**Kick-off: standard-size digital RC servo**

Our customer is a brand that sells online to drivers of large RC cars and pilots of large model aircraft. They need a strong digital position servo that drops into existing models. Their returns are mostly stripped gears, motors burnt out against a jammed linkage, and parcel damage. Plan for 20,000 a year.

**Performance at 6.0 V**
- Stall torque 2.16 N·m: 22 kg on a 10 mm horn, with the pull taken at the tip of the output spline.
- 60° in 0.13 s or less, unloaded.
- At least 60° of commanded travel each way. A horn forced further must not damage the position sensing.
- 0.5 N·m held continuously inside a closed car body.
- Free play at the output no more than 1.5°.
- A jammed linkage must not burn it out.

**It must fit**
- A tray opening of 41 x 20.6 mm, entered from above with the lead attached.
- Four grommets for 4.3 mm holes, on a 48 x 10 mm pattern. The output axis lies 10 mm from the pattern's centre, along its length.
- No more than 36 mm below the mounting face and 20 mm above it.
- Standard horns: 25-tooth spline, 5.9 mm across, M3 screw.
- The receiver: 4.8 to 6.0 V, up to 30 W, through a JR-pattern plug with three sockets at 2.54 mm and the supply in the middle.

**Other needs**
- Mass under 95 g with lead.
- Grit and vibration are normal. We claim no waterproofing.
- It survives a 1 m drop in its retail box.
- An owner can change the gears with a screwdriver and no soldering.

We have milling, sheet metal, gear cutting, plastics and rubber moulding, turning and electronics assembly in house. Regular suppliers cover die and investment casting, extrusion, sintering, metal injection moulding, stamping, heat treatment, coating, motors and bearings.

## Design

Heights (Z) are from the underside. X runs from the case's middle toward the motor.

**What the horn asks for**

1. **Load cases.** The horn load is 22 × 9.81 = 216 N at the spline's tip, with 2.16 N·m. At 60° in 0.13 s the output turns at 77 rpm. A jam turns the whole 30 W into heat.

2. **Motor: coreless brushed, 17 x 22 mm, upright.** In a 20.2 mm case it leaves a 1.57 mm wall beside its seat; a 19 mm motor would leave 0.6 mm. An iron-cored rotor would add inertia, which the gearing multiplies by its ratio squared. A brushless motor needs a third half-bridge and rotor sensing on a small board.

3. **Ratio 222:1.** The motor gives 14.2 mN·m behind bridge and lead. At 92% a stage, torque needs at least 2.16 / (0.0142 × 0.92⁴) = 212:1. Speed allows at most 19,000 / 77 = 247:1. The design gives 2.25 N·m and, at full speed, 0.117 s. The 92% is assumed: at 91%, less the motor sockets' loss, 2.14 N·m would be left. From a standstill the 5 g rotor, at a radius of about 6 mm, adds 0.005 × 0.006² × 1,990 / 0.0142 = 0.025 s.

**Fitting 222:1 into 20 mm of width**

4. **Four spur stages.** Three would average 6.1:1, and a 10-tooth pinion of module 0.5 would then need a 61-tooth wheel, 30 mm across. Four stages (9:48, 12:52, 12:36, 10:32) keep the largest wheel to 16.6 mm.

5. **Three gear axes and a bridge.** The output is at X = -10, the centre pin at 0.5 and the far pin at 10.1. The motor, at 9.05, lies almost under the far pin. Another axis in line would not fit the length, so a moulded bridge over the motor pinion carries the far pin. The second wheel is a hollow drum round that bridge.

6. **Teeth.** The last mesh carries 2.25 / 0.008 = 281 N. With a form factor of 0.3 that is 281 / (4.2 × 0.5 × 0.3) = 446 MPa, too much for nylon or brass. The wheels, their pinions and the output gear are 16MnCr5, hobbed and case-hardened. Sintering would need a press tool for each gear and leave pores in small teeth. The motor pinion sees only 10.5 N and is brass. A crash loads the teeth beyond stall, as the horn must spin up the rotor through the gears; their strength against that has still to be worked out and tested.

7. **Compound gears in two pieces.** A hob cannot run out between a wheel and a pinion this close. Each pinion is hobbed full length, turned down at one end and pressed into a toothed hole in its wheel. The pinion's seat stays soft and gives to the hard wheel.

8. **Pins.** The gears turn on hardened 2 mm pins. Without help from the pinion's sleeve, the last mesh would bend the centre pin to about 990 MPa (299 N normal to the tooth, on a 10.3 mm span), so a soft pin would yield. Brass bushes hold both ends.

**Holding the output**

9. **The lower bearing sits inside the output gear.** The first wheel comes within 3.15 mm of the output axis. A 12 mm bearing at that level would hit it, but a 6 mm post passes with 0.15 mm to spare. The 6 x 12 x 3 bearing therefore sits in the gear's skirt, on a brass post with a 10 mm foot moulded into the deck. The upper bearing, 6 x 10 x 2.5, is in the cover, 9.2 mm higher.

10. **Sensing and stops.** A 220° potentiometer under the deck reaches the output through the hollow post. An acetal key grips its flats without play. A 2 mm pin in the gear meets cradles in the cover at ±100°, before the potentiometer's own ends. The controller keeps to ±75°.

**Heat, shell and lead**

11. **Aluminium centre case.** At a steady 30 W, a 1.57 mm nylon wall round the motor (1,175 mm², 0.3 W/m·K) would alone need a difference of 30 × 0.00157 / (0.3 × 0.001175) = 134 K. The section is constant, so it is extruded in 6063, sawn, milled at both ends, bored for the motor and anodised. Casting would need draft, and boring as well.

12. **Nylon deck and covers.** They carry bosses, ribs, ears and inserts, which suits moulding in PA6-GF30 at 20,000 a year. Moulding-in places bushes and post in one shot. In deck and cover the centre pin's bush is held within a 0.1 mm zone from the output's seat, which controls play in the last mesh.

13. **Lead low in the end wall.** The servo tilts into its tray lead first. The strain relief's top is at about 6 mm, and √(40.3² + 6²) = 40.7 mm passes the 41 mm opening. At mid-height it would not.

14. **Board and wiring.** A four-layer board with a MOSFET H-bridge lies at the bottom joint. The motor's two terminals plug into sockets in it: soldered, they would keep an owner from changing the motor, and with it the pinion pressed on its shaft. The potentiometer's three wires end in a keyed plug. The lead's three cores are soldered to the board and squeezed by a rubber strain relief. After 2 s at standstill under full drive, the controller cuts back to the rated torque.

**Making**

- Moulded, PA6-GF30: top cover, gear deck, bottom cover. Acetal: potentiometer key. Rubber: strain relief.
- Extruded and milled: centre case.
- Turned and hobbed steel: three wheels, three pinions, output gear. Wheel holes and the output spline are broached; bearing seats are ground.
- Turned brass: four bushes, output post. Turned and hobbed brass: motor pinion.
- Die cut: PET label, foam pad.
- Etched and reflowed: control board.
- Bought: motor, motor sockets, potentiometer, bearings, pins, screws, sensor connector, lead with plug.

**Assembly**

1. Press the pinions into their wheels and the motor pinion onto its shaft. Press stop pin, key and lower bearing into the output gear, and the upper bearing into the cover.
2. Screw motor and potentiometer to the deck, then slide the centre case over them.
3. With the board outside, solder on the motor sockets and the lead, and plug in the sensor. Seat board and strain relief together, pressing the sockets onto the motor's terminals.
4. Slide the first gear under the bridge, drop in both pins and add the second gear.
5. Fit the output gear at neutral, then the third gear, which passes a flat on the output's collar. Grease the meshes.
6. Fit the top cover. Its 2.8 mm spigots enter the deck before the pins reach their bushes; the pins end 2.2 mm past the bushes' mouths.
7. Fit the bottom cover with its pad, tighten four 2 x 36 screws, test, and apply the label.

For service, the same four screws release both covers. All gears but the motor pinion lift out. A worn pinion is changed with its motor: two more screws free it, and it slides out below with the board and unplugs; the sensor's plug is pulled on the way, as its wires are only 30 mm long. No joint is unsoldered.

**Check against the brief**

| Target | Verdict |
|---|---|
| 2.16 N·m stall with 22 kg on the horn | Torque not shown: 2.25 N·m needs 92% a stage, which is to be measured, and a shortfall would call for a higher ratio, at the cost of speed; side load missed, as it exceeds both output bearings' static ratings |
| 0.13 s per 60° | Missed from a standstill, about 0.14 s; the motor needs a rotor of half the inertia |
| 60° each way, sensor safe | Angles met: 75° commanded, stops at 100°, sensor good for 110°; the stops' strength in a crash is to be tested |
| 0.5 N·m continuous | To be tested; estimate 0.6 N·m |
| Play up to 1.5° | To be tested; estimate 1° |
| Jam | Missed: if the controller fails, nothing cuts the current; the cut-out's circuit, trip current and delay are still to be worked out |
| Tray opening | Met for a thin tray: 40.3 x 20.2 mm, lead end tilted in first; thick trays to be tried |
| Grommets and output position | Met: 4.3 mm holes on 48 x 10 mm, axis 10 mm off centre |
| 36 mm below, 20 mm above | Met: 32 and 17 mm |
| Horn, supply, plug | Met: standard spline and plug, 5 A at 6 V |
| Under 95 g | 79 g budgeted; to be weighed |
| Grit, vibration, 1 m drop | To be tested; at 2.5 and 3 mm wide both output bearings are open types, so their replacements need shields |
| Gear change | Met: four screws for the output gear and the three compound gears; two more for the motor pinion, which is changed with its plugged-in motor |

**Weak spots, and what must change**

- **Output bearings.** With 22 kg on a 10 mm horn, in each bearing's worst direction, the lower bearing sees 206 + 154 = 360 N and the upper 81 + 370 = 451 N. Their static ratings are about 295 and 218 N. Even on a 20 mm horn the upper one sees 81 + 185 = 266 N. Endurance testing starts here. Both must be changed for bearings, ball or needle, rated above the load at their seats; needles would also need a hardened steel post in place of the brass one, and thrust washers. The sizes have to be worked out, and may use up the 3 mm of height still free.
- **Jam protection.** It relies on the controller's timing. There is no fuse or temperature sensor. A jam heats the 5 g copper rotor by about 30 / (5 × 0.385) = 16 K a second, well ahead of the can round it. A self-resetting cut-out that times the motor's current must therefore break the bridge's supply without the controller; its trip current and delay have to be tested, and its resistance takes from the torque in hand, which at 92% a stage is 4% less the motor sockets' 0.8%.
- **Motor sockets.** They carry 5 A through spring contacts, so the vibration test has to run under load. At 5 mΩ each they add 0.01 Ω to the stalled circuit's 6 / 5 = 1.2 Ω. That takes 0.8% off the stall torque and leaves 2.23 N·m if the gears reach their 92%.
- **First and second gears.** With 0.04 mm of play over 4.9 mm of bore, the second gear can tilt by nearly 0.5°; the first, on 3.1 mm, by 0.7°. Marking paste has to show whether their teeth bear at one end; if so, the bores must be reamed smaller, and honed to a closer fit on the pins after hardening.

The model that follows has neither the stronger bearings, the cut-out nor the lighter rotor yet, and I won't release it without them.

design.py (build123d, millimetres) builds the pieces and their assembly, and ends with product, the parts list, where each made piece names the folder of its shop programs. Its other words: bodies: what moves as one, the first standing still; joins: how the copies of a body hold; joints: a tree, each at 0 in the pose drawn; stops: copies that meet at the end of a range; couples: gears, screws, belts and cables; cables: drawn only; order: each copy with the way it comes from, and how far; show: about six seconds of the product at work; yearly: how many are made in a year; spec: the ratings, loads, sizes and flows of such a product; drives: what moves each axis; tools: tool points with their payload; tolerances: datums, sizes and fits that matter, by piece. Part 1 of 2:

FILE: design.py
"""Standard-size digital RC servo: coreless motor, four steel spur stages, aluminium centre case.

Case pieces are drawn in the servo's own frame: Z along the output shaft from the underside,
X along the case toward the motor, Y across. Round pieces stand on Z = 0 about their own axis.
"""
import math
from collections import namedtuple

from build123d import *


# ---- Case stack
LENGTH, WIDTH, CORNER_R, WALL = 40.3, 20.2, 1, 1.3
CASE_Z, DECK_Z, COVER_Z, ROOF_Z, BOSS_Z = 5, 29, 32, 44, 45
DRAFT, BORE_DRAFT, LEAD_IN, MOUTH, SEAM = 1.5, 0.5, 0.2, 0.3, 0.2
SCREW_X, SCREW_Y = 17.6, 7.6
SCREWS = [(sx * SCREW_X, sy * SCREW_Y) for sx in (-1, 1) for sy in (-1, 1)]
SCREW_D, SCREW_L, SCREW_HOLE, SCREW_PILOT, SCREW_SEAT_Z = 2, 36, 2.2, 1.7, 1.7
RECESS_DEPTH, RECESS_RIM, RECESS_R, POST_R, SPIGOT_PLAY, PILOT_PLAY = 1.15, 0.8, 1.6, 2.3, 0.1, 0.04
DECK_LIP_H, BASE_LIP_H, LIP_PLAY, LIP_WALL = 1, 0.6, 0.1, 0.8
SPIGOT_D, SPIGOT_H = 3.3, 2.8  # the spigots enter the deck before the gear pins reach their bushes

# ---- Gear train, 222:1, 20 degree involute; thinned is in mm a tooth, shift and topped are in modules
Gear = namedtuple("Gear", "teeth module shift thinned topped", defaults=[0])
MOTOR_PINION, FIRST_WHEEL = Gear(9, 0.3, 0.5, 0.02, 0.15), Gear(48, 0.3, -0.5, 0.02)
FIRST_PINION, SECOND_WHEEL = Gear(12, 0.3, 0.4, 0.02, 0.1), Gear(52, 0.3, -0.4, 0.02)
SECOND_PINION, THIRD_WHEEL = Gear(12, 0.4, 0.5, 0.02, 0.1), Gear(36, 0.4, -0.5, 0.02)
THIRD_PINION, OUTPUT_WHEEL = Gear(10, 0.5, 0.4, 0.01, 0.1), Gear(32, 0.5, -0.4, 0.01)
PRESSURE_ANGLE, ROOT_FILLET = 20, 0.25
CENTRE_ZONE, PINION_BORE_BAND, STOP_HOLE_BAND = 0.1, 0.02, 0.04
OUTPUT_X = -10
CENTRE_X = OUTPUT_X + THIRD_PINION.module * (THIRD_PINION.teeth + OUTPUT_WHEEL.teeth) / 2
FAR_X = CENTRE_X + SECOND_PINION.module * (SECOND_PINION.teeth + THIRD_WHEEL.teeth) / 2
MOTOR_X = CENTRE_X + MOTOR_PINION.module * (MOTOR_PINION.teeth + FIRST_WHEEL.teeth) / 2
PIN_D, PIN_PLAY, FACE_GAP, EDGE = 2, 0.01, 0.05, 0.1  # the gear pins are ground to f6, and drawn at the middle of that band
GEAR_BORE = 2.03  # reamed before quenching and pressing, with room for both
CENTRE_PIN_Z, CENTRE_PIN_L, FAR_PIN_Z, FAR_PIN_L = 28.8, 14, 34, 8.8
BUSH_D, BUSH_L, BUSH_BORE, BUSH_PROUD, COVER_BUSH_Z = 4, 1.5, PIN_D, 0.2, 40.6  # the gears have 0.2 of end play between the bushes
MOTOR_PINION_Z, MOTOR_PINION_L, MOTOR_PINION_BORE, MOTOR_KNURL_D = 29.4, 2.3, 1.2, 1.23
FIRST_FACE, FIRST_PINION_L, FIRST_SEAT = 1, 3.1, 3.9
SECOND_WHEEL_Z, SECOND_FACE, SECOND_PINION_L, SECOND_SEAT = 31.85, 1.3, 4.9, 5.2
DRUM_D, DRUM_BORE, DRUM_WEB = 12, 9.5, 1.4
THIRD_FACE, THIRD_PINION_L, THIRD_SEAT = 2.2, 7, 5.4
SEAT_TOP_GRIP, SEAT_FLANK_GRIP, SEAT_ROOT_GAP = 0.01, 0.003, 0.1  # the grips are a side, the gap is on the diameter; a pinion's seat is left soft, and gives to the hard wheel
FIRST_Z = CENTRE_PIN_Z + BUSH_L + FACE_GAP
SECOND_PINION_Z = FAR_PIN_Z + BUSH_L + FACE_GAP
DRUM_H = SECOND_PINION_Z + DRUM_WEB - SECOND_WHEEL_Z
THIRD_Z = FIRST_Z + FIRST_PINION_L + FACE_GAP
THIRD_WHEEL_Z = THIRD_Z + THIRD_PINION_L - THIRD_FACE
DECK_BUSHES = [Location((CENTRE_X, 0, CENTRE_PIN_Z)), Location((FAR_X, 0, FAR_PIN_Z))]
COVER_BUSHES = [Location((x, 0, COVER_BUSH_Z + BUSH_L), (180, 0, 0)) for x in (CENTRE_X, FAR_X)]

# ---- Output gear; the spline takes standard 25-tooth horns and an M3 screw
SPLINE_TEETH, SPLINE_D, SPLINE_ROOT, SPLINE_LAND, SPLINE_TOP_Z, SPLINE_L = 25, 5.9, 5.2, 0.12, 49, 4
HORN_THREAD, HORN_TAP_DRILL, HORN_THREAD_L, HORN_HOLE_L, HORN_SINK_D = 3, 2.5, 5.5, 7, 3.3
OUTPUT_Z, SKIRT_D, SKIRT_H, OUTPUT_FACE, NECK_D = 31.75, 14, 2, 4.2, 5.4
COLLAR_D, COLLAR_H, COLLAR_FLAT, RUN_OUT_D, RUN_OUT_W = 7, 0.3, 3.05, 5.1, 0.8
Bearing = namedtuple("Bearing", "bore inner outer d width")
UPPER_BEARING, UPPER_BEARING_Z = Bearing(6, 7.2, 8.8, 10, 2.5), 41.2
LOWER_BEARING, RING_RELIEF, OUTPUT_END_PLAY = Bearing(6, 7.8, 10.2, 12, 3), 0.2, 0.15
STEEL_SEAT_GRIP, NYLON_SEAT_GRIP, JOURNAL_PLAY = 0.012, 0.03, 0.01  # the outer rings are pressed in, the inner ones slide on
JOURNAL_D, LOWER_SEAT_D = UPPER_BEARING.bore - JOURNAL_PLAY, LOWER_BEARING.d - STEEL_SEAT_GRIP
SHOULDER_Z, KEY_Z = UPPER_BEARING_Z - OUTPUT_END_PLAY, OUTPUT_Z + LOWER_BEARING.width + RING_RELIEF
KEY_L, KEY_W, KEY_H, KEY_GRIP, KEY_SLOT_L = 5.2, 3, 2, 0.04, 2.3  # the key is tight by KEY_GRIP in its pocket and on the blade
KEY_FLAT = 2  # the key is gated on a flat at one end, which stands clear of the pocket
STOP_R, STOP_PIN_L, STOP_PIN_Z, STOP_HOLE_D, STOP_CRADLE_D, TRAVEL = 5.6, 5.3, 35.45, 1.95, 2.05, 100

# ---- Top cover; the ears have the standard servo pattern, 48 x 10
EAR_SPAN, EAR_T, EAR_R, HOLE_PITCH_X, HOLE_PITCH_Y, HOLE_D, SLOT_W, THROAT_ANGLE = 54, 2.5, 2.5, 48, 10, 4.3, 2.2, 30
EAR_RIB_W, EAR_RIB_H, EAR_RIB_FOOT, EAR_RIB_TOE, EAR_RIB_TOE_FOOT, EAR_RIB_R, EAR_RIB_BLEND = 1.6, 2.2, 2.4, 0.8, 3.2, 0.7, 1.2
HOOD_R, NOSE_X, NOSE_ANGLE = 3, -17, 56
BOSS_D, SHAFT_HOLE, BOSS_EDGE_R, BOSS_BLEND = 11.5, 6.4, 0.4, 0.4
INDEX_Y, INDEX_D, INDEX_DEPTH = 4.8, 0.7, 0.15
STEP_X, STEP_ANGLE, RIDGE_Z, RIDGE_Y, RIDGE_R = 12, 65, 43.6, 6.7, 3.5
TROUGH_Z, TROUGH_ANGLE, FACET_X, FACET_ANGLE = 42.7, 10, 13.7, 19
LABEL_X, LABEL_L, LABEL_W, LABEL_R, LABEL_T, LABEL_PLAY = 3.5, 13.5, 10, 1.2, 0.2, 0.2
PLINTH_X, PLINTH_L, PLINTH_W, PLINTH_R, PLINTH_H = 3.2, 16, 12, 2, 0.4
COLUMN_R, PILOT_TOP_Z, BEARING_BOSS_D, BUSH_BOSS_D, PIN_POCKET_Z = 2, 40.3, 12.6, 6.4, 43.1
RIB_W, RIB_Z, STOP_BLOCK_L, STOP_BLOCK_Z, STOP_BLOCK_R, WHEEL_ROOM = 0.9, 41.4, 5.5, 38.3, 5.1, 0.4
STOP_CORE_D, STOP_CORE_X, STOP_CORE_Y, STOP_CORE_Z = 1.8, -5.6, 7.4, 41.5

# ---- Gear deck
FLOOR_Z, FLOOR_T, TRAY_WALL, DECK_COLUMN_R = DECK_Z - DECK_LIP_H, 1.5, 1.5, 2.4
DECK_RIB_W, DECK_RIB_Z, DECK_RIB_ANGLES, DECK_RIB_R, CROSS_RIB_W, SOLE_W = 1.8, 31.5, (135, 180, 225), 0.6, 3.6, 7
PEDESTAL_D, POST_H, POST_BORE, POST_FOOT_D, POST_GROOVE_W, POST_GROOVE_D, POST_FILLET = 13, 2.9, 2.3, 10, 0.8, 8.8, 0.2
SOLE_Z = CENTRE_PIN_Z + BUSH_L - BUSH_PROUD
POST_D = LOWER_BEARING.bore - JOURNAL_PLAY
BRIDGE_D, BRIDGE_DRAFT, BRIDGE_Z, WINDOW_Z, WINDOW_FLAT = 7.8, 3, 34.5, 33.2, 1

# ---- Centre case and bottom cover
MOTOR_SEAT, SEAT_LEAD_IN, MOTOR_VOID, PORT_D, PORT_SLIT, PORT_SLIT_L, VOID_R = 17.06, 0.3, 16.6, 2.4, 1.6, 3.8, 0.8
BOARD_RECESS, WEB_RELIEF_W, WEB_RELIEF_ANGLE = 0.7, 3, 48
BASE_DRAFT, BASE_EDGE_R, HEAD_ROOM_R, FLOOR_FILLET = 1, 0.9, 2.15, 0.3

# ---- Motor, potentiometer and board
MOTOR_D, MOTOR_L, MOTOR_SHAFT_D, MOTOR_SHAFT_L, MOTOR_PILOT_D, MOTOR_PILOT_H = 17, 22, 1.5, 3.7, 5, 0.8
MOTOR_SCREW_Y, MOTOR_SCREW_D, MOTOR_SCREW_L, MOTOR_SCREW_HOLE, MOTOR_TAP_L = 6, 1.6, 4, 1.8, 3.1
CAN_WALL, CAN_FRONT, END_CAP_T, MAGNET_D, MAGNET_L, AIR_GAP = 1.8, 3.5, 1.5, 11, 13, 0.2
COMMUTATOR_D, COMMUTATOR_L, BRUSH_W = 3.5, 2.5, 1.6
TERMINAL_Y, TERMINAL_D, TERMINAL_L, TERMINAL_HOLE = 5.5, 1, 3, 1.9
MOTOR_SOCKET_D, MOTOR_SOCKET_L, MOTOR_SOCKET_NECK_D, TERMINAL_GRIP = 2.3, 2.2, 1.7, 0.02  # the length is below the board
POT_L, POT_W, POT_H, POT_PLATE_T, POT_EAR_W, POT_PILOT_D, POT_PILOT_H = 11, 9.6, 5.5, 1.5, 3.4, 4, 0.8
POT_SCREW_Y, POT_SCREW_D, POT_SCREW_L, POT_SCREW_HOLE, POT_SCREW_PILOT = 6.8, 1.7, 4.5, 1.9, 1.35
POT_SHAFT_D, POT_BLADE_T, POT_BLADE_L, POT_SHAFT_TOP_Z, POT_SHAFT_ROOT = 2, 1.2, 2.2, 36.7, 4
POT_LUG_PITCH, POT_LUG_Y, POT_LUG_L, POT_LUG_W, POT_LUG_T = 2.5, 3.5, 1.4, 1, 0.4
POT_WIRE_D, POT_LOOP_Y = 0.8, -7
BOARD_T, BOARD_INSET, BOARD_END_X, TAB_X, TAB_W, TAB_R = 1, 1.1, -17.4, (-11, 7), 3, 0.5
BOARD_Z = CASE_Z + BOARD_RECESS - BOARD_T
LEAD_PAD_X, LEAD_PAD_PITCH, LEAD_HOLE = -15.3, 1.8, 1
PAD_L, PAD_W, PAD_T, PAD_R, PAD_NOTCH_D = 29, 13, 3, 2, 3

# ---- Sensor connector: the PicoBlade pattern, three pins at 1.25
HEADER_Y, HEADER_L, HEADER_W, HEADER_H, HEADER_WALL, HEADER_FLOOR = 5.9, 5.5, 3.2, 4.2, 0.5, 1.4
HEADER_PITCH, HEADER_OFFSET, HEADER_PIN_D, HEADER_PIN_L, HEADER_HOLE = 1.25, 0.45, 0.32, 2, 0.5
HOUSING_H, HOUSING_GRIP, HOUSING_KEY_W = 4, 0.02, 2.5

# ---- Lead; the plug is the JR receiver pattern, three sockets at 2.54
CORE_D, NOTCH_W, NOTCH_H = 1.3, 5.6, 3
LEAD_Z = CASE_Z + BOARD_RECESS - NOTCH_H / 2  # low enough for the servo to tilt into the standard 41 x 20.6 opening
RELIEF_FLANGE_W, RELIEF_FLANGE_H, RELIEF_FLANGE_T = 7.4, 4.2, 1.2
RELIEF_NOSE_L, RELIEF_NOSE_W, RELIEF_NOSE_H, RELIEF_TAPER, RELIEF_R, RELIEF_SQUEEZE = 3.5, 7.2, 3.5, 5, 0.8, 0.15
PLUG_L, PLUG_W, PLUG_T, PLUG_PITCH, PLUG_KEY, SOCKET_W, SOCKET_L, PLUG_MOUTH = 14, 7.9, 2.6, 2.54, 0.6, 1.7, 11, 1
PLUG_AT = (-107, -68)

BASE = (Align.CENTER, Align.CENTER, Align.MIN)
HANGING = (Align.CENTER, Align.CENTER, Align.MAX)


def level(z):
    return Plane.XY.offset(z)


def tip_d(gear):
    return gear.module * (gear.teeth + 2 + 2 * (gear.shift - gear.topped))


def root_d(gear):
    return gear.module * (gear.teeth - 2.5 + 2 * gear.shift)


def seat_bore(pinion):
    """The drilled hole in a wheel, before the pinion's tooth form is broached in it."""
    return round(root_d(pinion) + SEAT_ROOT_GAP + 0.01, 1)


def polar(r, angle):
    return r * math.cos(angle), r * math.sin(angle)


def half_tooth(gear, r):
    """Half the angle that a tooth spans at radius r; below the base circle the flank is radial."""
    a = math.radians(PRESSURE_ANGLE)
    b = math.acos(min(1, gear.module * gear.teeth / 2 * math.cos(a) / r))
    thickness = math.pi / 2 + 2 * gear.shift * math.tan(a) - gear.thinned / gear.module
    return thickness / gear.teeth + math.tan(a) - a - math.tan(b) + b


def teeth(gear):
    """Involute outline with round roots, and a tooth on +X."""
    root, tip, pitch = root_d(gear) / 2, tip_d(gear) / 2, math.tau / gear.teeth
    foot = root + ROOT_FILLET * gear.module
    radii = [foot + (tip - foot) * k / 5 for k in range(6)]
    edges = []
    for n in range(gear.teeth):
        rise, fall = ([polar(r, n * pitch + side * half_tooth(gear, r)) for r in radii] for side in (-1, 1))
        next_foot = polar(foot, (n + 1) * pitch - half_tooth(gear, foot))
        edges += [Edge.make_spline([Vector(p) for p in rise]),
                  Edge.make_three_point_arc(rise[-1], polar(tip, n * pitch), fall[-1]),
                  Edge.make_spline([Vector(p) for p in fall[::-1]]),
                  Edge.make_three_point_arc(fall[0], polar(root, (n + 0.5) * pitch), next_foot)]
    return Face(Wire(edges))


def spline_outline():
    """Corners of the serration, with a tooth on +X."""
    pitch = math.tau / SPLINE_TEETH
    tooth = [(SPLINE_D / 2, -SPLINE_LAND / SPLINE_D), (SPLINE_D / 2, SPLINE_LAND / SPLINE_D),
             (SPLINE_ROOT / 2, pitch / 2 - SPLINE_LAND / SPLINE_D), (SPLINE_ROOT / 2, pitch / 2 + SPLINE_LAND / SPLINE_D)]
    return [polar(r, n * pitch + a) for n in range(SPLINE_TEETH) for r, a in tooth]


def seat_outline(pinion, seat):
    """Corners of the toothed hole that takes a pinion's topped teeth, tight on flanks and tops."""
    inner, outer, pitch = seat_bore(pinion) / 2, seat / 2 - SEAT_TOP_GRIP, math.tau / pinion.teeth
    flank = [(r, half_tooth(pinion, r) - SEAT_FLANK_GRIP / r) for r in (inner, (inner + outer) / 2, outer)]
    tooth = [*((r, -a) for r, a in flank), (outer, 0), *flank[::-1], (inner, pitch / 2)]
    return [polar(r, n * pitch + a) for n in range(pinion.teeth) for r, a in tooth]


def corner_columns(radius):
    """Four corner fills, each rounded about its screw."""
    with BuildSketch() as columns:
        with Locations(*[(x + math.copysign(radius, x), y + math.copysign(radius, y)) for x, y in SCREWS]):
            RectangleRounded(4 * radius, 4 * radius, radius)
    return columns.sketch


def recess(inset):
    """The recess in each end of the centre case, which spares the four screw posts."""
    long, wide = LENGTH - 2 * (RECESS_RIM + inset), WIDTH - 2 * (RECESS_RIM + inset)
    with BuildSketch() as outline:
        Rectangle(long, wide)
        add(corner_columns(POST_R + inset), mode=Mode.SUBTRACT)
        fillet([v for v in outline.vertices() if abs(v.X) > long / 2 - 0.01 or abs(v.Y) > wide / 2 - 0.01], RECESS_R - inset)
    return outline.sketch


def slope(x, z, angle):
    """A plane through (x, z) that falls toward +X by angle."""
    return Plane((x, 0, z), z_dir=(math.sin(math.radians(angle)), 0, math.cos(math.radians(angle))))


def bush_blank():
    """The outside of a pin bush, and so the room that it takes in a moulding; its mouth is at the top."""
    with BuildPart() as blank:
        Cylinder(BUSH_D / 2, BUSH_L, align=BASE)
        chamfer(blank.edges().group_by(Axis.Z)[-1], EDGE)
    return blank.part


def board_tabs(play):
    """The board's four tabs, with play round them; they lie unevenly, so the bottom cover fits one way only."""
    with BuildSketch() as tabs:
        with Locations(*[(x, 0) for x in TAB_X]):
            Rectangle(TAB_W + 4 * play, WIDTH - 2 * (RECESS_RIM + LIP_PLAY - play))
    return tabs.sketch


def board_outline():
    with BuildSketch() as outline:
        add(recess(BOARD_INSET))
        add(board_tabs(0))
        edge_y = WIDTH / 2 - RECESS_RIM - BOARD_INSET
        fillet([v for v in outline.vertices() if abs(abs(v.Y) - edge_y) < 0.01 and min(abs(v.X - x) for x in TAB_X) < TAB_W / 2 + 0.01], TAB_R)
        with Locations((BOARD_END_X, 0)):
            Rectangle(LENGTH, WIDTH, align=(Align.MAX, Align.CENTER), mode=Mode.SUBTRACT)
    return outline.sketch


def hood(top, inset=0):
    """The drafted body of the top cover, with its sloping nose and rounded long edges."""
    with BuildPart() as body:
        with BuildSketch(level(COVER_Z)):
            Rectangle(LENGTH - 2 * inset, WIDTH - 2 * inset)
        extrude(amount=top - COVER_Z, taper=DRAFT)
        split(bisect_by=slope(NOSE_X, ROOF_Z, -NOSE_ANGLE).offset(-inset), keep=Keep.BOTTOM)
        crease = [e for e in body.edges().filter_by(Axis.Y) if e.center().X < 0]
        fillet([e for e in body.edges() if e.center().Z > COVER_Z + 1 and e not in crease], HOOD_R - inset)
    return body.part


def cover_tail():
    """Beyond the step: two round ridges with a trough between them, cut to oval facets."""
    with BuildPart() as trough:
        with BuildSketch(Plane.YZ):
            with Locations((0, ROOF_Z)):
                Rectangle(2 * RIDGE_Y, 2 * RIDGE_R)
            with Locations((0, RIDGE_Z + FACE_GAP - RIDGE_R)):
                with GridLocations(2 * RIDGE_Y, 0, 2, 1):
                    Circle(RIDGE_R, mode=Mode.SUBTRACT)
        extrude(amount=LENGTH / 2)
        split(bisect_by=slope(STEP_X, TROUGH_Z, TROUGH_ANGLE))
    with BuildPart() as tail:
        add(hood(RIDGE_Z))
        split(bisect_by=Plane.YZ.offset(STEP_X - 1))
        add(trough.part, mode=Mode.SUBTRACT)
        split(bisect_by=slope(FACET_X, RIDGE_Z, FACET_ANGLE), keep=Keep.BOTTOM)
    return tail.part


def ear_rib_section(foot, height):
    """A rounded ridge that blends into the ear; it starts just under the ear's face."""
    with BuildSketch() as section:
        toe = foot / 2 + EAR_RIB_BLEND
        half = [(toe, -1), (toe, -FACE_GAP), (foot / 2, -FACE_GAP), (EAR_RIB_W / 2, height)]
        Polygon(*half, *[(-y, z) for y, z in half[::-1]], align=None)
        fillet([v for v in section.vertices() if abs(abs(v.X) - foot / 2) < 0.01], EAR_RIB_BLEND)
        fillet(section.vertices().group_by(Axis.Y)[-1], EAR_RIB_R)
    return section.sketch


def ear_rib():
    ends = (LENGTH / 2 - 0.5, EAR_RIB_FOOT, EAR_RIB_H), (EAR_SPAN / 2 - 0.2, EAR_RIB_TOE_FOOT, EAR_RIB_TOE)
    with BuildPart() as rib:
        for x, foot, height in ends:
            with BuildSketch(Plane((x, 0, COVER_Z + EAR_T), x_dir=(0, 1, 0), z_dir=(1, 0, 0))):
                add(ear_rib_section(foot, height))
        loft()
    return rib.part


def grommet_hole():
    """A round hole that narrows into its slot, open toward +X."""
    x, y = polar(HOLE_D / 2, math.radians(90 - THROAT_ANGLE))
    throat = x + (y - SLOT_W / 2) / math.tan(math.radians(THROAT_ANGLE))
    with BuildSketch() as hole:
        with BuildLine():
            ThreePointArc((x, y), (-HOLE_D / 2, 0), (x, -y))
            Polyline((x, -y), (throat, -SLOT_W / 2), (HOLE_D, -SLOT_W / 2), (HOLE_D, SLOT_W / 2), (throat, SLOT_W / 2), (x, y))
        make_face()
    return hole.sketch


def output_boss():
    """Rounded at its edge, blended into the roof, and marked at neutral."""
    with BuildPart() as boss:
        with BuildSketch(Plane.XZ) as section:
            rim, roof = BOSS_D / 2, ROOF_Z - FACE_GAP
            Polygon((0, roof - EDGE), (rim + 2 * BOSS_BLEND, roof - EDGE), (rim + 2 * BOSS_BLEND, roof), (rim, roof), (rim - FACE_GAP, BOSS_Z), (0, BOSS_Z), align=None)
            fillet([v for v in section.vertices() if abs(v.X - rim) < 0.01], BOSS_BLEND)
            fillet(section.vertices().group_by(Axis.Y)[-1].sort_by(Axis.X)[-1], BOSS_EDGE_R)
        revolve(axis=Axis.Z)
        with Locations((0, INDEX_Y, BOSS_Z)):
            Cone(INDEX_D / 2 - INDEX_DEPTH, INDEX_D / 2, INDEX_DEPTH, align=HANGING, mode=Mode.SUBTRACT)
    return boss.part


def cover_skin():
    """The outside of the top cover."""
    with BuildPart() as skin:
        add(hood(ROOF_Z))
        split(bisect_by=slope(STEP_X, ROOF_Z, STEP_ANGLE), keep=Keep.BOTTOM)
        with Locations((STEP_X + 1, 0, 0)):
            Box(LENGTH, LENGTH, BOSS_Z, align=(Align.MIN, Align.CENTER, Align.MIN), mode=Mode.SUBTRACT)
        add(cover_tail())
        # Ears with open grommet holes
        with BuildSketch(level(COVER_Z)):
            RectangleRounded(EAR_SPAN, WIDTH, EAR_R)
        extrude(amount=EAR_T, taper=DRAFT)
        with BuildSketch(level(COVER_Z)):
            with PolarLocations(HOLE_PITCH_X / 2, 2):
                with GridLocations(0, HOLE_PITCH_Y, 1, 2):
                    add(grommet_hole())
        extrude(amount=EAR_T, mode=Mode.SUBTRACT)
        with PolarLocations(0, 2):
            add(ear_rib())
        # Label plinth and output boss
        with BuildSketch(level(ROOF_Z)):
            with Locations((PLINTH_X, 0)):
                RectangleRounded(PLINTH_L, PLINTH_W, PLINTH_R)
        extrude(amount=PLINTH_H, taper=20)
        with BuildSketch(level(ROOF_Z + PLINTH_H)):
            with Locations((LABEL_X, 0)):
                RectangleRounded(LABEL_L + 2 * LABEL_PLAY, LABEL_W + 2 * LABEL_PLAY, LABEL_R + LABEL_PLAY)
        extrude(amount=-LABEL_T, mode=Mode.SUBTRACT)
        with Locations((OUTPUT_X, 0)):
            add(output_boss())
    return skin.part


def gear_room():
    """The inside of the top cover."""
    boss_z = COVER_BUSH_Z + BUSH_PROUD
    pins = (CENTRE_X, 0), (FAR_X, 0)
    with BuildPart() as room:
        add(hood(ROOF_Z - WALL, WALL))
        split(bisect_by=slope(STEP_X, TROUGH_Z, TROUGH_ANGLE).offset(-WALL), keep=Keep.BOTTOM)
        # Screw columns, bosses and ribs
        with BuildSketch(level(COVER_Z)):
            add(corner_columns(COLUMN_R))
        extrude(amount=ROOF_Z - COVER_Z, taper=-BASE_DRAFT, mode=Mode.SUBTRACT)
        with BuildSketch(level(UPPER_BEARING_Z)):
            with Locations((OUTPUT_X, 0)):
                Circle(BEARING_BOSS_D / 2)
        extrude(amount=ROOF_Z - UPPER_BEARING_Z, taper=-DRAFT, mode=Mode.SUBTRACT)
        with BuildSketch(level(boss_z)):
            with Locations(*pins):
                Circle(BUSH_BOSS_D / 2)
        extrude(amount=ROOF_Z - boss_z, taper=-DRAFT, mode=Mode.SUBTRACT)
        with BuildSketch(level(RIB_Z)):
            Rectangle(FAR_X - OUTPUT_X, RIB_W)
            with Locations(*pins):
                Rectangle(RIB_W, WIDTH)
        extrude(amount=ROOF_Z - RIB_Z, mode=Mode.SUBTRACT)
        # Two cored blocks along the walls end the stop pin's channel, each with a cradle for the pin
        with BuildSketch(level(STOP_BLOCK_Z)):
            for side in (-1, 1):
                with Locations(Location((OUTPUT_X, 0), side * (180 - TRAVEL))):
                    with Locations((WIDTH / 2, -side * (STOP_BLOCK_L + LEAD_IN) / 2)):
                        Rectangle(WIDTH - STOP_BLOCK_R, STOP_BLOCK_L - LEAD_IN)
                    with Locations((STOP_R, 0)):
                        Circle(STOP_CRADLE_D / 2, mode=Mode.SUBTRACT)
            with Locations((OUTPUT_X, 0)):
                Circle(STOP_BLOCK_R, mode=Mode.SUBTRACT)
            with Locations((CENTRE_X, 0)):
                Circle(tip_d(THIRD_WHEEL) / 2 + WHEEL_ROOM, mode=Mode.SUBTRACT)
        extrude(amount=ROOF_Z - STOP_BLOCK_Z, mode=Mode.SUBTRACT)
        with Locations(*[(STOP_CORE_X, side * STOP_CORE_Y, STOP_BLOCK_Z) for side in (-1, 1)]):
            Cone(STOP_CORE_D / 2, STOP_CORE_D / 2 - EDGE, STOP_CORE_Z - STOP_BLOCK_Z, align=BASE)
        # Seat of the upper bearing; the two moulded-in bushes, whose core pins run on at the bore's size to leave room for the pins' ends
        with Locations((OUTPUT_X, 0, UPPER_BEARING_Z)):
            seat = (UPPER_BEARING.d - NYLON_SEAT_GRIP) / 2
            Cone(seat + EDGE, seat, LEAD_IN, align=BASE)
            Cylinder(seat, UPPER_BEARING.width, align=BASE)
            Cylinder(UPPER_BEARING.outer / 2, UPPER_BEARING.width + RING_RELIEF, align=BASE)
            Cylinder(SHAFT_HOLE / 2, BOSS_Z - UPPER_BEARING_Z, align=BASE)
        with Locations(*COVER_BUSHES):
            add(bush_blank())
        with Locations(*[(x, y, boss_z) for x, y in pins]):
            Cylinder(BUSH_BORE / 2, PIN_POCKET_Z - boss_z, align=BASE)
    return room.part


def make_top_cover():
    with BuildPart() as cover:
        add(cover_skin())
        add(gear_room(), mode=Mode.SUBTRACT)
        # Spigots guide it onto the deck and lead the case screws to the columns, where they form their threads
        with Locations(*[(x, y, COVER_Z) for x, y in SCREWS]):
            Cylinder(SPIGOT_D / 2, SPIGOT_H, align=HANGING)
        chamfer(cover.edges().group_by(Axis.Z)[0], MOUTH)
        with Locations(*[(x, y, COVER_Z - SPIGOT_H) for x, y in SCREWS]):
            Cone(SCREW_PILOT / 2, SCREW_PILOT / 2 - EDGE, PILOT_TOP_Z - COVER_Z + SPIGOT_H, align=BASE, mode=Mode.SUBTRACT)
            Cone(SCREW_D / 2, 0, SCREW_D / 2, align=BASE, mode=Mode.SUBTRACT)
    return cover.part


def make_label():
    with BuildPart() as label:
        with BuildSketch():
            RectangleRounded(LABEL_L, LABEL_W, LABEL_R)
        extrude(amount=LABEL_T)
    return label.part


def bridge_window():
    """The room under the bridge: the motor pinion's chamber, open toward the first wheel."""
    floor_top = FLOOR_Z + FLOOR_T
    with BuildPart() as window:
        with BuildSketch(level(floor_top)) as foot:
            with Locations((FAR_X, 0)):
                Circle(BRIDGE_D / 2)
        extrude(amount=WINDOW_Z - floor_top, taper=BRIDGE_DRAFT)
        extrude(foot.sketch, amount=-FLOOR_T)
        split(bisect_by=slope(MOTOR_X - WINDOW_FLAT, WINDOW_Z, 90 - BORE_DRAFT), keep=Keep.BOTTOM)
        with BuildSketch(level(FLOOR_Z)):
            with Locations((MOTOR_X, 0)):
                Circle((MOTOR_PILOT_D + PILOT_PLAY) / 2)
        extrude(amount=WINDOW_Z - FLOOR_Z, taper=BORE_DRAFT)
    return window.part


def post_blank():
    """The outside of the output post, and so the room that it takes in the deck: a bearing seat on a wide, grooved foot."""
    seat, foot, groove, foot_h, top = POST_D / 2, POST_FOOT_D / 2, POST_GROOVE_D / 2, SOLE_Z - FLOOR_Z, OUTPUT_Z + POST_H - FLOOR_Z
    low, high = (foot_h - POST_GROOVE_W) / 2, (foot_h + POST_GROOVE_W) / 2
    with BuildPart() as blank:
        with BuildSketch(Plane.XZ) as section:
            Polygon((0, 0), (foot, 0), (foot, low), (groove, low), (groove, high), (foot, high), (foot, foot_h), (seat, foot_h),
                    (seat, top - MOUTH), (seat - MOUTH, top), (0, top), align=None)
            fillet([v for v in section.vertices() if abs(v.X - seat) + abs(v.Y - foot_h) < 0.01], POST_FILLET)
        revolve(axis=Axis.Z)
    return blank.part


def make_output_post():
    """Carries the lower bearing and centres the potentiometer; the foot is knurled, and drawn plain over the crests."""
    with BuildPart() as post:
        add(post_blank())
        Cylinder((POT_PILOT_D + PILOT_PLAY) / 2, DECK_LIP_H, align=BASE, mode=Mode.SUBTRACT)
        Cylinder(POST_BORE / 2, OUTPUT_Z + POST_H - FLOOR_Z, align=BASE, mode=Mode.SUBTRACT)
    return post.part


def pedestal():
    """Moulded over the post's foot, and tied by ribs to the walls, the corners and the centre pin's bush."""
    floor_top, rim, land = FLOOR_Z + FLOOR_T, PEDESTAL_D / 2, LOWER_BEARING.inner / 2
    with BuildPart() as boss:
        with BuildSketch(level(floor_top)) as plan:
            Circle(rim)
            Rectangle(CROSS_RIB_W, WIDTH)
            for angle in DECK_RIB_ANGLES:
                Rectangle(WIDTH, DECK_RIB_W, rotation=angle, align=(Align.MIN, Align.CENTER))
            with Locations(((CENTRE_X - OUTPUT_X) / 2, 0)):
                SlotCenterToCenter(CENTRE_X - OUTPUT_X, SOLE_W)
            fillet([v for v in plan.vertices() if math.hypot(v.X, v.Y) < rim + 0.01 and abs(v.Y) > 0.01], DECK_RIB_R)
            with Locations((-OUTPUT_X, 0)):
                Rectangle(LENGTH - TRAY_WALL, WIDTH - TRAY_WALL, mode=Mode.INTERSECT)
        extrude(amount=DECK_RIB_Z - floor_top)
        # The bearing's inner ring stands on a land; under the first wheel only the sole is left
        with Locations((0, 0, DECK_RIB_Z)):
            Cone(land + MOUTH, land, OUTPUT_Z - DECK_RIB_Z, align=BASE)
        with Locations((CENTRE_X - OUTPUT_X, 0, SOLE_Z)):
            Cylinder(tip_d(FIRST_WHEEL) / 2 + WHEEL_ROOM, POST_H, align=BASE, mode=Mode.SUBTRACT)
    return boss.part


def make_gear_deck():
    floor_top, bridge_top = FLOOR_Z + FLOOR_T, FAR_PIN_Z + BUSH_L - BUSH_PROUD
    with BuildPart() as deck:
        # Tray on a plug that enters the centre case
        with BuildSketch(level(FLOOR_Z)):
            add(recess(LIP_PLAY))
        extrude(amount=DECK_LIP_H)
        chamfer(deck.edges().group_by(Axis.Z)[0], LEAD_IN)
        with BuildSketch(level(DECK_Z)):
            RectangleRounded(LENGTH, WIDTH, CORNER_R)
        extrude(amount=COVER_Z - DECK_Z, taper=BORE_DRAFT)
        with BuildSketch(level(COVER_Z)):
            Rectangle(LENGTH - 2 * TRAY_WALL, WIDTH - 2 * TRAY_WALL)
            add(corner_columns(DECK_COLUMN_R), mode=Mode.SUBTRACT)
        extrude(amount=floor_top - COVER_Z, mode=Mode.SUBTRACT)
        # Pedestal of the output post, and the bridge over the motor pinion
        with Locations((OUTPUT_X, 0)):
            add(pedestal())
        with BuildSketch(level(floor_top)):
            with Locations((FAR_X, 0)):
                Circle(BRIDGE_D / 2)
        extrude(amount=BRIDGE_Z - floor_top, taper=BRIDGE_DRAFT)
        with BuildSketch(level(BRIDGE_Z)):
            with Locations((FAR_X, 0)):
                Circle(BUSH_BOSS_D / 2)
        extrude(amount=bridge_top - BRIDGE_Z, taper=BRIDGE_DRAFT)
        add(bridge_window(), mode=Mode.SUBTRACT)
        # Seats and holes
        with Locations(*DECK_BUSHES):
            add(bush_blank(), mode=Mode.SUBTRACT)
        with Locations((OUTPUT_X, 0, FLOOR_Z)):
            add(post_blank(), mode=Mode.SUBTRACT)
        with Locations(*[(x, y, COVER_Z) for x, y in SCREWS]):
            socket = (SPIGOT_D + SPIGOT_PLAY) / 2
            Cylinder(socket, COVER_Z - DECK_Z, align=HANGING, mode=Mode.SUBTRACT)
            Cone(socket, socket + LEAD_IN, LEAD_IN, align=HANGING, mode=Mode.SUBTRACT)
        with BuildSketch(level(FLOOR_Z)):
            with Locations((MOTOR_X, -MOTOR_SCREW_Y), (MOTOR_X, MOTOR_SCREW_Y)):
                Circle(MOTOR_SCREW_HOLE / 2)
            with Locations((OUTPUT_X, -POT_SCREW_Y), (OUTPUT_X, POT_SCREW_Y)):
                Circle(POT_SCREW_PILOT / 2)
        extrude(amount=ROOF_Z - FLOOR_Z, mode=Mode.SUBTRACT)
    return deck.part


def case_profile():
    """The extruded section: a round motor seat, a room for the electronics and four open screw ports."""
    with BuildSketch() as room:
        with Locations((WALL - LENGTH / 2, 0)):
            Rectangle(LENGTH / 2 - WALL + MOTOR_X, WIDTH - 2 * WALL, align=(Align.MIN, Align.CENTER))
        with Locations((MOTOR_X, 0)):
            Circle(MOTOR_D / 2 + WALL, mode=Mode.SUBTRACT)
        add(corner_columns(POST_R), mode=Mode.SUBTRACT)
        corners = [v for v in room.vertices() if abs(v.Y) > WIDTH / 2 - WALL - 0.01 or v.X < WALL - LENGTH / 2 + 0.01]
        fillet(corners, VOID_R)
    with BuildSketch() as profile:
        RectangleRounded(LENGTH, WIDTH, CORNER_R)
        add(room.sketch, mode=Mode.SUBTRACT)
        with Locations((MOTOR_X, 0)):
            Circle(MOTOR_VOID / 2, mode=Mode.SUBTRACT)
        for x, y in SCREWS:
            with Locations(Location((x, y), math.degrees(math.atan2(-y, -math.copysign(SCREW_Y, x))))):
                Circle(PORT_D / 2, mode=Mode.SUBTRACT)
                Rectangle(PORT_SLIT_L, PORT_SLIT, align=(Align.MIN, Align.CENTER), mode=Mode.SUBTRACT)
    return profile.sketch


def make_centre_case():
    with BuildPart() as case:
        with BuildSketch(level(CASE_Z)):
            add(case_profile())
        extrude(amount=DECK_Z - CASE_Z)
        chamfer([edge for end in case.faces().filter_by(Axis.Z) for edge in end.outer_wire().edges()], SEAM)
        # Recesses for deck and board, with the web lowered over the board's tracks; motor seat and the lead's notch
        with BuildSketch(level(DECK_Z)):
            add(recess(0))
        extrude(amount=-RECESS_DEPTH, mode=Mode.SUBTRACT)
        with BuildSketch(level(CASE_Z)):
            add(recess(0))
        extrude(amount=BOARD_RECESS, mode=Mode.SUBTRACT)
        with BuildSketch(level(CASE_Z)):
            with BuildLine():
                web = CenterArc((MOTOR_X, 0), (MOTOR_D + WALL) / 2, 180 - WEB_RELIEF_ANGLE, 2 * WEB_RELIEF_ANGLE)
            SlotArc(web, WEB_RELIEF_W)
        extrude(amount=RECESS_DEPTH, mode=Mode.SUBTRACT)
        with Locations((MOTOR_X, 0, DECK_Z - RECESS_DEPTH)):
            Cylinder(MOTOR_SEAT / 2, FLOOR_Z - CASE_Z, align=HANGING, mode=Mode.SUBTRACT)
            Cone(MOTOR_SEAT / 2, MOTOR_SEAT / 2 + SEAT_LEAD_IN, SEAT_LEAD_IN, align=HANGING, mode=Mode.SUBTRACT)
            Cylinder(MOTOR_SEAT / 2 + SEAT_LEAD_IN, RECESS_DEPTH, align=BASE, mode=Mode.SUBTRACT)
        with Locations((-LENGTH / 2, 0, CASE_Z)):
            Box(4 * WALL, NOTCH_W, BOARD_RECESS, align=BASE, mode=Mode.SUBTRACT)
    return case.part


def base_skin():
    with BuildPart() as skin:
        with BuildSketch(level(CASE_Z)):
            RectangleRounded(LENGTH, WIDTH, CORNER_R)
        extrude(amount=CASE_Z, dir=(0, 0, -1), taper=BASE_DRAFT)
        fillet(skin.edges().group_by(Axis.Z)[0], BASE_EDGE_R)
    return skin.part


def base_room():
    """The inside of the bottom cover, with pockets that keep the board's tabs on their seats, and the strain relief's notch."""
    with BuildPart() as room:
        with BuildSketch(level(CASE_Z)):
            add(recess(LIP_PLAY + LIP_WALL))
        extrude(amount=CASE_Z - WALL, dir=(0, 0, -1), taper=BASE_DRAFT)
        fillet(room.edges().group_by(Axis.Z)[0], FLOOR_FILLET)
        with BuildSketch(level(BOARD_Z - LIP_PLAY)):
            add(board_tabs(LIP_PLAY))
        extrude(amount=CASE_Z - BOARD_Z + LIP_PLAY)
        with BuildSketch(Plane.YZ.offset(-LENGTH / 2)):
            half = [(NOTCH_W / 2, LEAD_Z - NOTCH_H / 2), (NOTCH_W / 2, CASE_Z - MOUTH), (NOTCH_W / 2 + MOUTH, CASE_Z)]
            Polygon(*half, *[(-y, z) for y, z in half[::-1]], align=None)
        extrude(amount=2 * WALL)
        with Locations((WALL - LENGTH / 2, 0, CASE_Z)):
            Box(WALL, RELIEF_FLANGE_W + 2 * LEAD_IN, CASE_Z - LEAD_Z + RELIEF_FLANGE_H / 2 + LEAD_IN, align=(Align.MIN, Align.CENTER, Align.MAX))
    return room.part


def make_bottom_cover():
    with BuildPart() as cover:
        add(base_skin())
        # Lip, chamfered on both sides, and open at the strain relief and the board's tabs
        with BuildSketch(level(CASE_Z)):
            add(recess(LIP_PLAY))
            add(recess(LIP_PLAY + LIP_WALL), mode=Mode.SUBTRACT)
        extrude(amount=BASE_LIP_H)
        chamfer(cover.edges().group_by(Axis.Z)[-1], LEAD_IN)
        with BuildSketch(level(CASE_Z)):
            add(board_tabs(LIP_PLAY))
            with Locations((-LENGTH / 2, 0)):
                Rectangle(4 * WALL, RELIEF_FLANGE_W + 2 * LEAD_IN)
        extrude(amount=BASE_LIP_H, mode=Mode.SUBTRACT)
        add(base_room(), mode=Mode.SUBTRACT)
        # The screw heads lie in open corners
        with BuildSketch():
            add(corner_columns(HEAD_ROOM_R))
        extrude(amount=SCREW_SEAT_Z, mode=Mode.SUBTRACT)
        with Locations(*SCREWS):
            Cylinder(SCREW_HOLE / 2, CASE_Z, align=BASE, mode=Mode.SUBTRACT)
    return cover.part


def make_strain_relief():
    """Its origin is on the lead's centre line, in the outer face of the case."""
    with BuildPart() as relief:
        with BuildSketch(Plane.YZ):
            RectangleRounded(RELIEF_NOSE_W, RELIEF_NOSE_H, RELIEF_R)
        extrude(amount=RELIEF_NOSE_L, dir=(-1, 0, 0), taper=RELIEF_TAPER)
        # The neck is drawn free; the notch squeezes it onto the ribbon
        Box(WALL, NOTCH_W + 2 * RELIEF_SQUEEZE, NOTCH_H + 2 * RELIEF_SQUEEZE, align=(Align.MIN, Align.CENTER, Align.CENTER))
        with BuildSketch(Plane.YZ.offset(WALL)):
            RectangleRounded(RELIEF_FLANGE_W, RELIEF_FLANGE_H, RELIEF_R)
        extrude(amount=RELIEF_FLANGE_T)
        with BuildSketch(Plane.YZ):
            SlotOverall(3 * CORE_D, CORE_D)
        extrude(amount=RELIEF_NOSE_L, both=True, mode=Mode.SUBTRACT)
    return relief.part


def pinion(gear, length, seat, end, shoulder):
    """Hobbed over its whole length; from one end to the shoulder the teeth are turned down to the wheel's seat, with a lead-in."""
    with BuildPart() as part:
        extrude(teeth(gear), amount=length)
        with BuildSketch(Plane.XZ):
            Polygon((seat / 2 - LEAD_IN, end), (tip_d(gear), end), (tip_d(gear), shoulder), (seat / 2, shoulder),
                    (seat / 2, end + math.copysign(LEAD_IN, shoulder - end)), align=None)
        revolve(axis=Axis.Z, mode=Mode.SUBTRACT)
        Cylinder(GEAR_BORE / 2, length, align=BASE, mode=Mode.SUBTRACT)
    return part.part


def toothed_hole(mate, seat, mouth, end):
    """Takes a pinion's seat, and is countersunk where that enters."""
    bore, way = seat_bore(mate) / 2, math.copysign(1, end - mouth)
    with BuildPart() as hole:
        with BuildSketch(level(mouth)):
            Polygon(*seat_outline(mate, seat), align=None)
        extrude(amount=end - mouth)
        with BuildSketch(Plane.XZ):
            Polygon((0, mouth), (bore + MOUTH, mouth), (0, mouth + way * (bore + MOUTH)), align=None)
        revolve(axis=Axis.Z)
    return hole.part


def wheel(gear, face, hole):
    with BuildPart() as part:
        extrude(teeth(gear), amount=face)
        add(hole, mode=Mode.SUBTRACT)
    return part.part


def make_motor_pinion():
    with BuildPart() as part:
        extrude(teeth(MOTOR_PINION), amount=MOTOR_PINION_L)
        Cylinder(MOTOR_PINION_BORE / 2, MOTOR_PINION_L, align=BASE, mode=Mode.SUBTRACT)
    return part.part


def make_first_wheel():
    return wheel(FIRST_WHEEL, FIRST_FACE, toothed_hole(FIRST_PINION, FIRST_SEAT, FIRST_FACE, 0))


def make_first_pinion():
    return pinion(FIRST_PINION, FIRST_PINION_L, FIRST_SEAT, 0, FIRST_FACE)


def make_second_wheel():
    """A toothed rim under a hollow drum, which covers the bridge and lifts the pinion to the top level."""
    with BuildPart() as part:
        extrude(teeth(SECOND_WHEEL), amount=SECOND_FACE)
        Cylinder(DRUM_D / 2, DRUM_H, align=BASE)
        chamfer(part.edges().group_by(Axis.Z)[-1], LEAD_IN)
        Cylinder(DRUM_BORE / 2, DRUM_H - DRUM_WEB, align=BASE, mode=Mode.SUBTRACT)
        add(toothed_hole(SECOND_PINION, SECOND_SEAT, DRUM_H, 0), mode=Mode.SUBTRACT)
    return part.part


def make_second_pinion():
    return pinion(SECOND_PINION, SECOND_PINION_L, SECOND_SEAT, 0, DRUM_WEB)


def make_third_wheel():
    return wheel(THIRD_WHEEL, THIRD_FACE, toothed_hole(THIRD_PINION, THIRD_SEAT, 0, THIRD_FACE))


def make_third_pinion():
    return pinion(THIRD_PINION, THIRD_PINION_L, THIRD_SEAT, THIRD_PINION_L, THIRD_PINION_L - THIRD_FACE)


def make_output_gear():
    top, shoulder = SPLINE_TOP_Z - OUTPUT_Z, SHOULDER_Z - OUTPUT_Z
    with BuildPart() as gear:
        # Spline, broken at its end
        with BuildSketch(level(top)):
            Polygon(*spline_outline(), align=None)
        extrude(amount=-SPLINE_L)
        with BuildSketch(Plane.XZ):
            Polygon((SPLINE_D / 2 - LEAD_IN, top), (SPLINE_D / 2 + LEAD_IN, top - 2 * LEAD_IN), (SPLINE_D / 2 + LEAD_IN, top), align=None)
        revolve(axis=Axis.Z, mode=Mode.SUBTRACT)
        # Skirt, neck, collar, journal with its lead-in, and the spline's run-out; then the wheel
        with BuildSketch(Plane.XZ):
            journal, collar, neck, run_out, end = JOURNAL_D / 2, COLLAR_D / 2, NECK_D / 2, RUN_OUT_D / 2, top - SPLINE_L
            Polygon((0, 0), (SKIRT_D / 2 - EDGE, 0), (SKIRT_D / 2, EDGE), (SKIRT_D / 2, SKIRT_H), (neck, SKIRT_H), (neck, shoulder - COLLAR_H),
                    (collar, shoulder - COLLAR_H), (collar, shoulder), (journal, shoulder), (journal, end - RUN_OUT_W - journal + run_out),
                    (run_out, end - RUN_OUT_W), (run_out, end), (0, end), align=None)
        revolve(axis=Axis.Z)
        with BuildSketch(level(SKIRT_H)):
            add(teeth(OUTPUT_WHEEL))
        extrude(amount=OUTPUT_FACE)
        # A flat on the collar lets the third wheel drop past
        with Locations((COLLAR_FLAT, 0, shoulder)):
            Box(COLLAR_D, COLLAR_D, COLLAR_H, align=(Align.MIN, Align.CENTER, Align.MAX), mode=Mode.SUBTRACT)
        # Lower bearing seat, pocket for the potentiometer's key, and stop pin hole
        Cone(LOWER_SEAT_D / 2 + LEAD_IN, LOWER_SEAT_D / 2, LEAD_IN, align=BASE, mode=Mode.SUBTRACT)
        Cylinder(LOWER_SEAT_D / 2, LOWER_BEARING.width, align=BASE, mode=Mode.SUBTRACT)
        Cylinder(LOWER_BEARING.outer / 2, LOWER_BEARING.width + RING_RELIEF, align=BASE, mode=Mode.SUBTRACT)
        with BuildSketch(level(KEY_Z - OUTPUT_Z)):
            SlotOverall(KEY_L, KEY_W)
        extrude(amount=KEY_H, mode=Mode.SUBTRACT)
        with Locations((-STOP_R, 0, STOP_PIN_Z - OUTPUT_Z)):
            Cylinder(STOP_HOLE_D / 2, OUTPUT_FACE, align=BASE, mode=Mode.SUBTRACT)
        # Horn screw
        with Locations((0, 0, top)):
            Cone(0, HORN_SINK_D / 2, HORN_SINK_D / 2, align=HANGING, mode=Mode.SUBTRACT)
            Cylinder(HORN_THREAD / 2, HORN_THREAD_L, align=HANGING, mode=Mode.SUBTRACT)
            Cylinder(HORN_TAP_DRILL / 2, HORN_HOLE_L, align=HANGING, mode=Mode.SUBTRACT)
        with Locations((0, 0, top - HORN_HOLE_L)):
            Cone(0, HORN_TAP_DRILL / 2, HORN_TAP_DRILL / 2 / math.tan(math.radians(70)), align=HANGING, mode=Mode.SUBTRACT)
    return gear.part


def key_slot():
    """Grips the blade's flats, and lets it find its place along them; the mouth is flared."""
    width = POT_BLADE_T - KEY_GRIP
    with BuildPart() as slot:
        Box(KEY_SLOT_L, width, KEY_H, align=BASE)
        with BuildSketch():
            Rectangle(KEY_SLOT_L + 2 * LEAD_IN, width + 2 * LEAD_IN)
        with BuildSketch(level(MOUTH)):
            Rectangle(KEY_SLOT_L, width)
        loft()
    return slot.part


def make_potentiometer_key():
    """An acetal insert that couples the potentiometer to the output gear without play."""
    with BuildPart() as key:
        with BuildSketch():
            SlotOverall(KEY_L + KEY_GRIP, KEY_W + KEY_GRIP)
            with Locations((KEY_FLAT, 0)):
                Rectangle(KEY_L, KEY_L, align=(Align.MIN, Align.CENTER), mode=Mode.SUBTRACT)
        extrude(amount=KEY_H)
        chamfer(key.edges().group_by(Axis.Z)[-1], MOUTH)
        add(key_slot(), mode=Mode.SUBTRACT)
    return key.part


def make_pin_bush():
    """Reamed for a gear pin, with a lead-in at its mouth; the outside is knurled, and drawn plain over the crests."""
    with BuildPart() as bush:
        add(bush_blank())
        Cylinder(BUSH_BORE / 2, BUSH_L, align=BASE, mode=Mode.SUBTRACT)
        with Locations((0, 0, BUSH_L)):
            Cone(BUSH_BORE / 2, BUSH_BORE / 2 + MOUTH, MOUTH, align=HANGING, mode=Mode.SUBTRACT)
    return bush.part


def make_control_board():
    with BuildPart() as board:
        with BuildSketch():
            add(board_outline())
            with Locations((MOTOR_X, -TERMINAL_Y), (MOTOR_X, TERMINAL_Y)):
                Circle(TERMINAL_HOLE / 2, mode=Mode.SUBTRACT)
            with Locations((OUTPUT_X, HEADER_Y)):
                with GridLocations(HEADER_PITCH, 0, 3, 1):
                    Circle(HEADER_HOLE / 2, mode=Mode.SUBTRACT)
            with Locations((LEAD_PAD_X, 0)):
                with GridLocations(0, LEAD_PAD_PITCH, 1, 3):
                    Circle(LEAD_HOLE / 2, mode=Mode.SUBTRACT)
        extrude(amount=BOARD_T)
    return board.part


def make_insulating_pad():
    """Drawn free; the board's parts squeeze it by a quarter. Two notches clear the motor's sockets."""
    with BuildPart() as pad:
        with BuildSketch():
            RectangleRounded(PAD_L, PAD_W, PAD_R)
            with Locations((MOTOR_X, -TERMINAL_Y), (MOTOR_X, TERMINAL_Y)):
                Circle(PAD_NOTCH_D / 2, mode=Mode.SUBTRACT)
        extrude(amount=PAD_T)
    return pad.part

# ---- Bought parts
def make_motor_stator():
    """The front face is Z = 0; can, central magnet and the insulating brush cap are drawn as one steel body."""
    can, rear = MOTOR_D / 2 - CAN_WALL, END_CAP_T - MOTOR_L
    with BuildPart() as stator:
        Cylinder(MOTOR_D / 2, MOTOR_L, align=HANGING)
        chamfer(stator.edges().filter_by(GeomType.CIRCLE), 2 * LEAD_IN)
        Cylinder(MOTOR_PILOT_D / 2, MOTOR_PILOT_H, align=BASE)
        with BuildSketch(Plane.XZ):
            shaft, magnet_end = MOTOR_SHAFT_D / 2 + 0.01, -CAN_FRONT - MAGNET_L
            Polygon((0, rear), (can, rear), (can, -CAN_FRONT), (MAGNET_D / 2, -CAN_FRONT), (MAGNET_D / 2, magnet_end),
                    (shaft, magnet_end), (shaft, MOTOR_PILOT_H), (0, MOTOR_PILOT_H), align=None)
        revolve(axis=Axis.Z, mode=Mode.SUBTRACT)
        with BuildSketch(level(rear)):
            Rectangle(BRUSH_W, 2 * TERMINAL_Y + TERMINAL_D)
            Circle(COMMUTATOR_D / 2 + 0.02, mode=Mode.SUBTRACT)
        extrude(amount=COMMUTATOR_L - 2 * AIR_GAP)
        with Locations((0, -MOTOR_SCREW_Y), (0, MOTOR_SCREW_Y)):
            Cylinder(MOTOR_SCREW_D / 2, MOTOR_TAP_L, align=HANGING, mode=Mode.SUBTRACT)
        with Locations((0, -TERMINAL_Y, -MOTOR_L), (0, TERMINAL_Y, -MOTOR_L)):
            Cylinder(TERMINAL_D / 2, TERMINAL_L, align=HANGING)
    return stator.part


def make_motor_socket():
    """Takes a motor terminal; its shoulder, at Z = 0, lies on the board's outer face, and its spring is not drawn."""
    bore = (TERMINAL_D - TERMINAL_GRIP) / 2
    with BuildPart() as socket:
        Cylinder(MOTOR_SOCKET_NECK_D / 2, BOARD_T, align=BASE)
        Cylinder(MOTOR_SOCKET_D / 2, MOTOR_SOCKET_L, align=HANGING)
        Cylinder(bore, 3 * MOTOR_SOCKET_L, mode=Mode.SUBTRACT)
        with Locations((0, 0, BOARD_T)):
            Cone(bore, bore + LEAD_IN, LEAD_IN, align=HANGING, mode=Mode.SUBTRACT)
    return socket.part


def make_motor_rotor():
    """Shaft, commutator and ironless cup winding; the shaft's stepped, knurled end is drawn plain over the crests."""
    rear = END_CAP_T - MOTOR_L + FACE_GAP
    inner, outer = MAGNET_D / 2 + AIR_GAP, MOTOR_D / 2 - CAN_WALL - AIR_GAP
    plate, cup, rim = rear + COMMUTATOR_L, -CAN_FRONT - MAGNET_L - FACE_GAP, -CAN_FRONT - 2 * AIR_GAP
    with BuildPart() as rotor:
        with BuildSketch(Plane.XZ):
            shaft, knurl_z = MOTOR_SHAFT_D / 2, MOTOR_PINION_Z - FLOOR_Z
            Polygon((0, rear), (COMMUTATOR_D / 2, rear), (COMMUTATOR_D / 2, plate), (outer, plate), (outer, rim), (inner, rim), (inner, cup - AIR_GAP),
                    (COMMUTATOR_D / 2, cup - AIR_GAP), (COMMUTATOR_D / 2, cup), (shaft, cup), (shaft, knurl_z),
                    (MOTOR_KNURL_D / 2, knurl_z), (MOTOR_KNURL_D / 2, MOTOR_SHAFT_L), (0, MOTOR_SHAFT_L), align=None)
        revolve(axis=Axis.Z)
        chamfer(rotor.edges().group_by(Axis.Z)[-1], EDGE)
    return rotor.part


def make_potentiometer():
    """The face that bears on the deck is Z = 0."""
    with BuildPart() as pot:
        with BuildSketch():
            RectangleRounded(POT_L, POT_W, CORNER_R)
        extrude(amount=-POT_H)
        with BuildSketch():
            SlotCenterToCenter(2 * POT_SCREW_Y, POT_EAR_W, rotation=90)
            with GridLocations(0, 2 * POT_SCREW_Y, 1, 2):
                Circle(POT_SCREW_HOLE / 2, mode=Mode.SUBTRACT)
        extrude(amount=-POT_PLATE_T)
        Cylinder(POT_PILOT_D / 2, POT_PILOT_H, align=BASE)
        chamfer(pot.edges().group_by(Axis.Z)[-1], LEAD_IN)
        with Locations((0, 0, POT_PILOT_H)):
            Cylinder(POT_SHAFT_D / 2 + 0.02, POT_PILOT_H + POT_SHAFT_ROOT + FACE_GAP, align=HANGING, mode=Mode.SUBTRACT)
        with Locations((0, POT_LUG_Y, -POT_H)):
            with GridLocations(POT_LUG_PITCH, 0, 3, 1):
                Box(POT_LUG_W, POT_LUG_T, POT_LUG_L, align=HANGING)
    return pot.part


def make_potentiometer_shaft():
    top = POT_SHAFT_TOP_Z - FLOOR_Z
    with BuildPart() as shaft:
        with Locations((0, 0, top)):
            Cylinder(POT_SHAFT_D / 2, top + POT_SHAFT_ROOT, align=HANGING)
            with GridLocations(0, POT_SHAFT_D + POT_BLADE_T, 1, 2):
                Box(POT_SHAFT_D, POT_SHAFT_D, POT_BLADE_L, align=HANGING, mode=Mode.SUBTRACT)
        chamfer(shaft.edges().group_by(Axis.Z)[-1], LEAD_IN)
    return shaft.part


def make_sensor_socket():
    """A shrouded header; Z = 0 lies on the board, and a gap in one wall keys the plug."""
    with BuildPart() as socket:
        with Locations((0, HEADER_OFFSET)):
            Box(HEADER_L, HEADER_W, HEADER_H, align=BASE)
        with BuildSketch(level(HEADER_FLOOR)):
            with Locations((0, HEADER_OFFSET)):
                Rectangle(HEADER_L - 2 * HEADER_WALL, HEADER_W - 2 * HEADER_WALL)
                Rectangle(HOUSING_KEY_W + 2 * EDGE, HEADER_W, align=(Align.CENTER, Align.MAX))
        extrude(amount=HEADER_H, mode=Mode.SUBTRACT)
        with Locations((0, 0, -HEADER_PIN_L)):
            with GridLocations(HEADER_PITCH, 0, 3, 1):
                Cylinder(HEADER_PIN_D / 2, HEADER_PIN_L + HEADER_H - HEADER_WALL, align=BASE)
    return socket.part


def make_sensor_plug():
    """Crimped on the potentiometer's wires, and held by friction; housing and contacts are drawn as one."""
    with BuildPart() as plug:
        with BuildSketch():
            with Locations((0, HEADER_OFFSET)):
                Rectangle(HEADER_L - 2 * HEADER_WALL + HOUSING_GRIP, HEADER_W - 2 * HEADER_WALL + HOUSING_GRIP)
                Rectangle(HOUSING_KEY_W, HEADER_W / 2, align=(Align.CENTER, Align.MAX))
        extrude(amount=HOUSING_H)
        chamfer(plug.edges().group_by(Axis.Z)[0], LEAD_IN)
        with GridLocations(HEADER_PITCH, 0, 3, 1):
            Cylinder(HEADER_PIN_D / 2, HOUSING_H, align=BASE, mode=Mode.SUBTRACT)
    return plug.part


def inner_ring(size):
    with BuildPart() as ring:
        Cylinder(size.inner / 2, size.width, align=BASE)
        Cylinder(size.bore / 2, size.width, align=BASE, mode=Mode.SUBTRACT)
        chamfer(ring.edges().filter_by(GeomType.CIRCLE).sort_by(SortBy.RADIUS)[:2], LEAD_IN)
    return ring.part


def outer_ring(size):
    """With the balls and their cage as a recessed band."""
    with BuildPart() as ring:
        Cylinder(size.d / 2, size.width, align=BASE)
        chamfer(ring.edges().filter_by(GeomType.CIRCLE), EDGE)
        Cylinder(size.outer / 2, size.width, align=BASE, mode=Mode.SUBTRACT)
        with BuildSketch(level(RING_RELIEF)):
            Circle(size.outer / 2)
            Circle(size.inner / 2 + 0.02, mode=Mode.SUBTRACT)
        extrude(amount=size.width - 2 * RING_RELIEF)
    return ring.part


def make_upper_inner_ring():
    return inner_ring(UPPER_BEARING)


def make_upper_outer_ring():
    return outer_ring(UPPER_BEARING)


def make_lower_inner_ring():
    return inner_ring(LOWER_BEARING)


def make_lower_outer_ring():
    return outer_ring(LOWER_BEARING)


def dowel(d, length):
    with BuildPart() as pin:
        Cylinder(d / 2, length, align=BASE)
        chamfer(pin.edges().filter_by(GeomType.CIRCLE), d / 10)
    return pin.part


def make_centre_pin():
    return dowel(PIN_D - PIN_PLAY, CENTRE_PIN_L)


def make_far_pin():
    return dowel(PIN_D - PIN_PLAY, FAR_PIN_L)
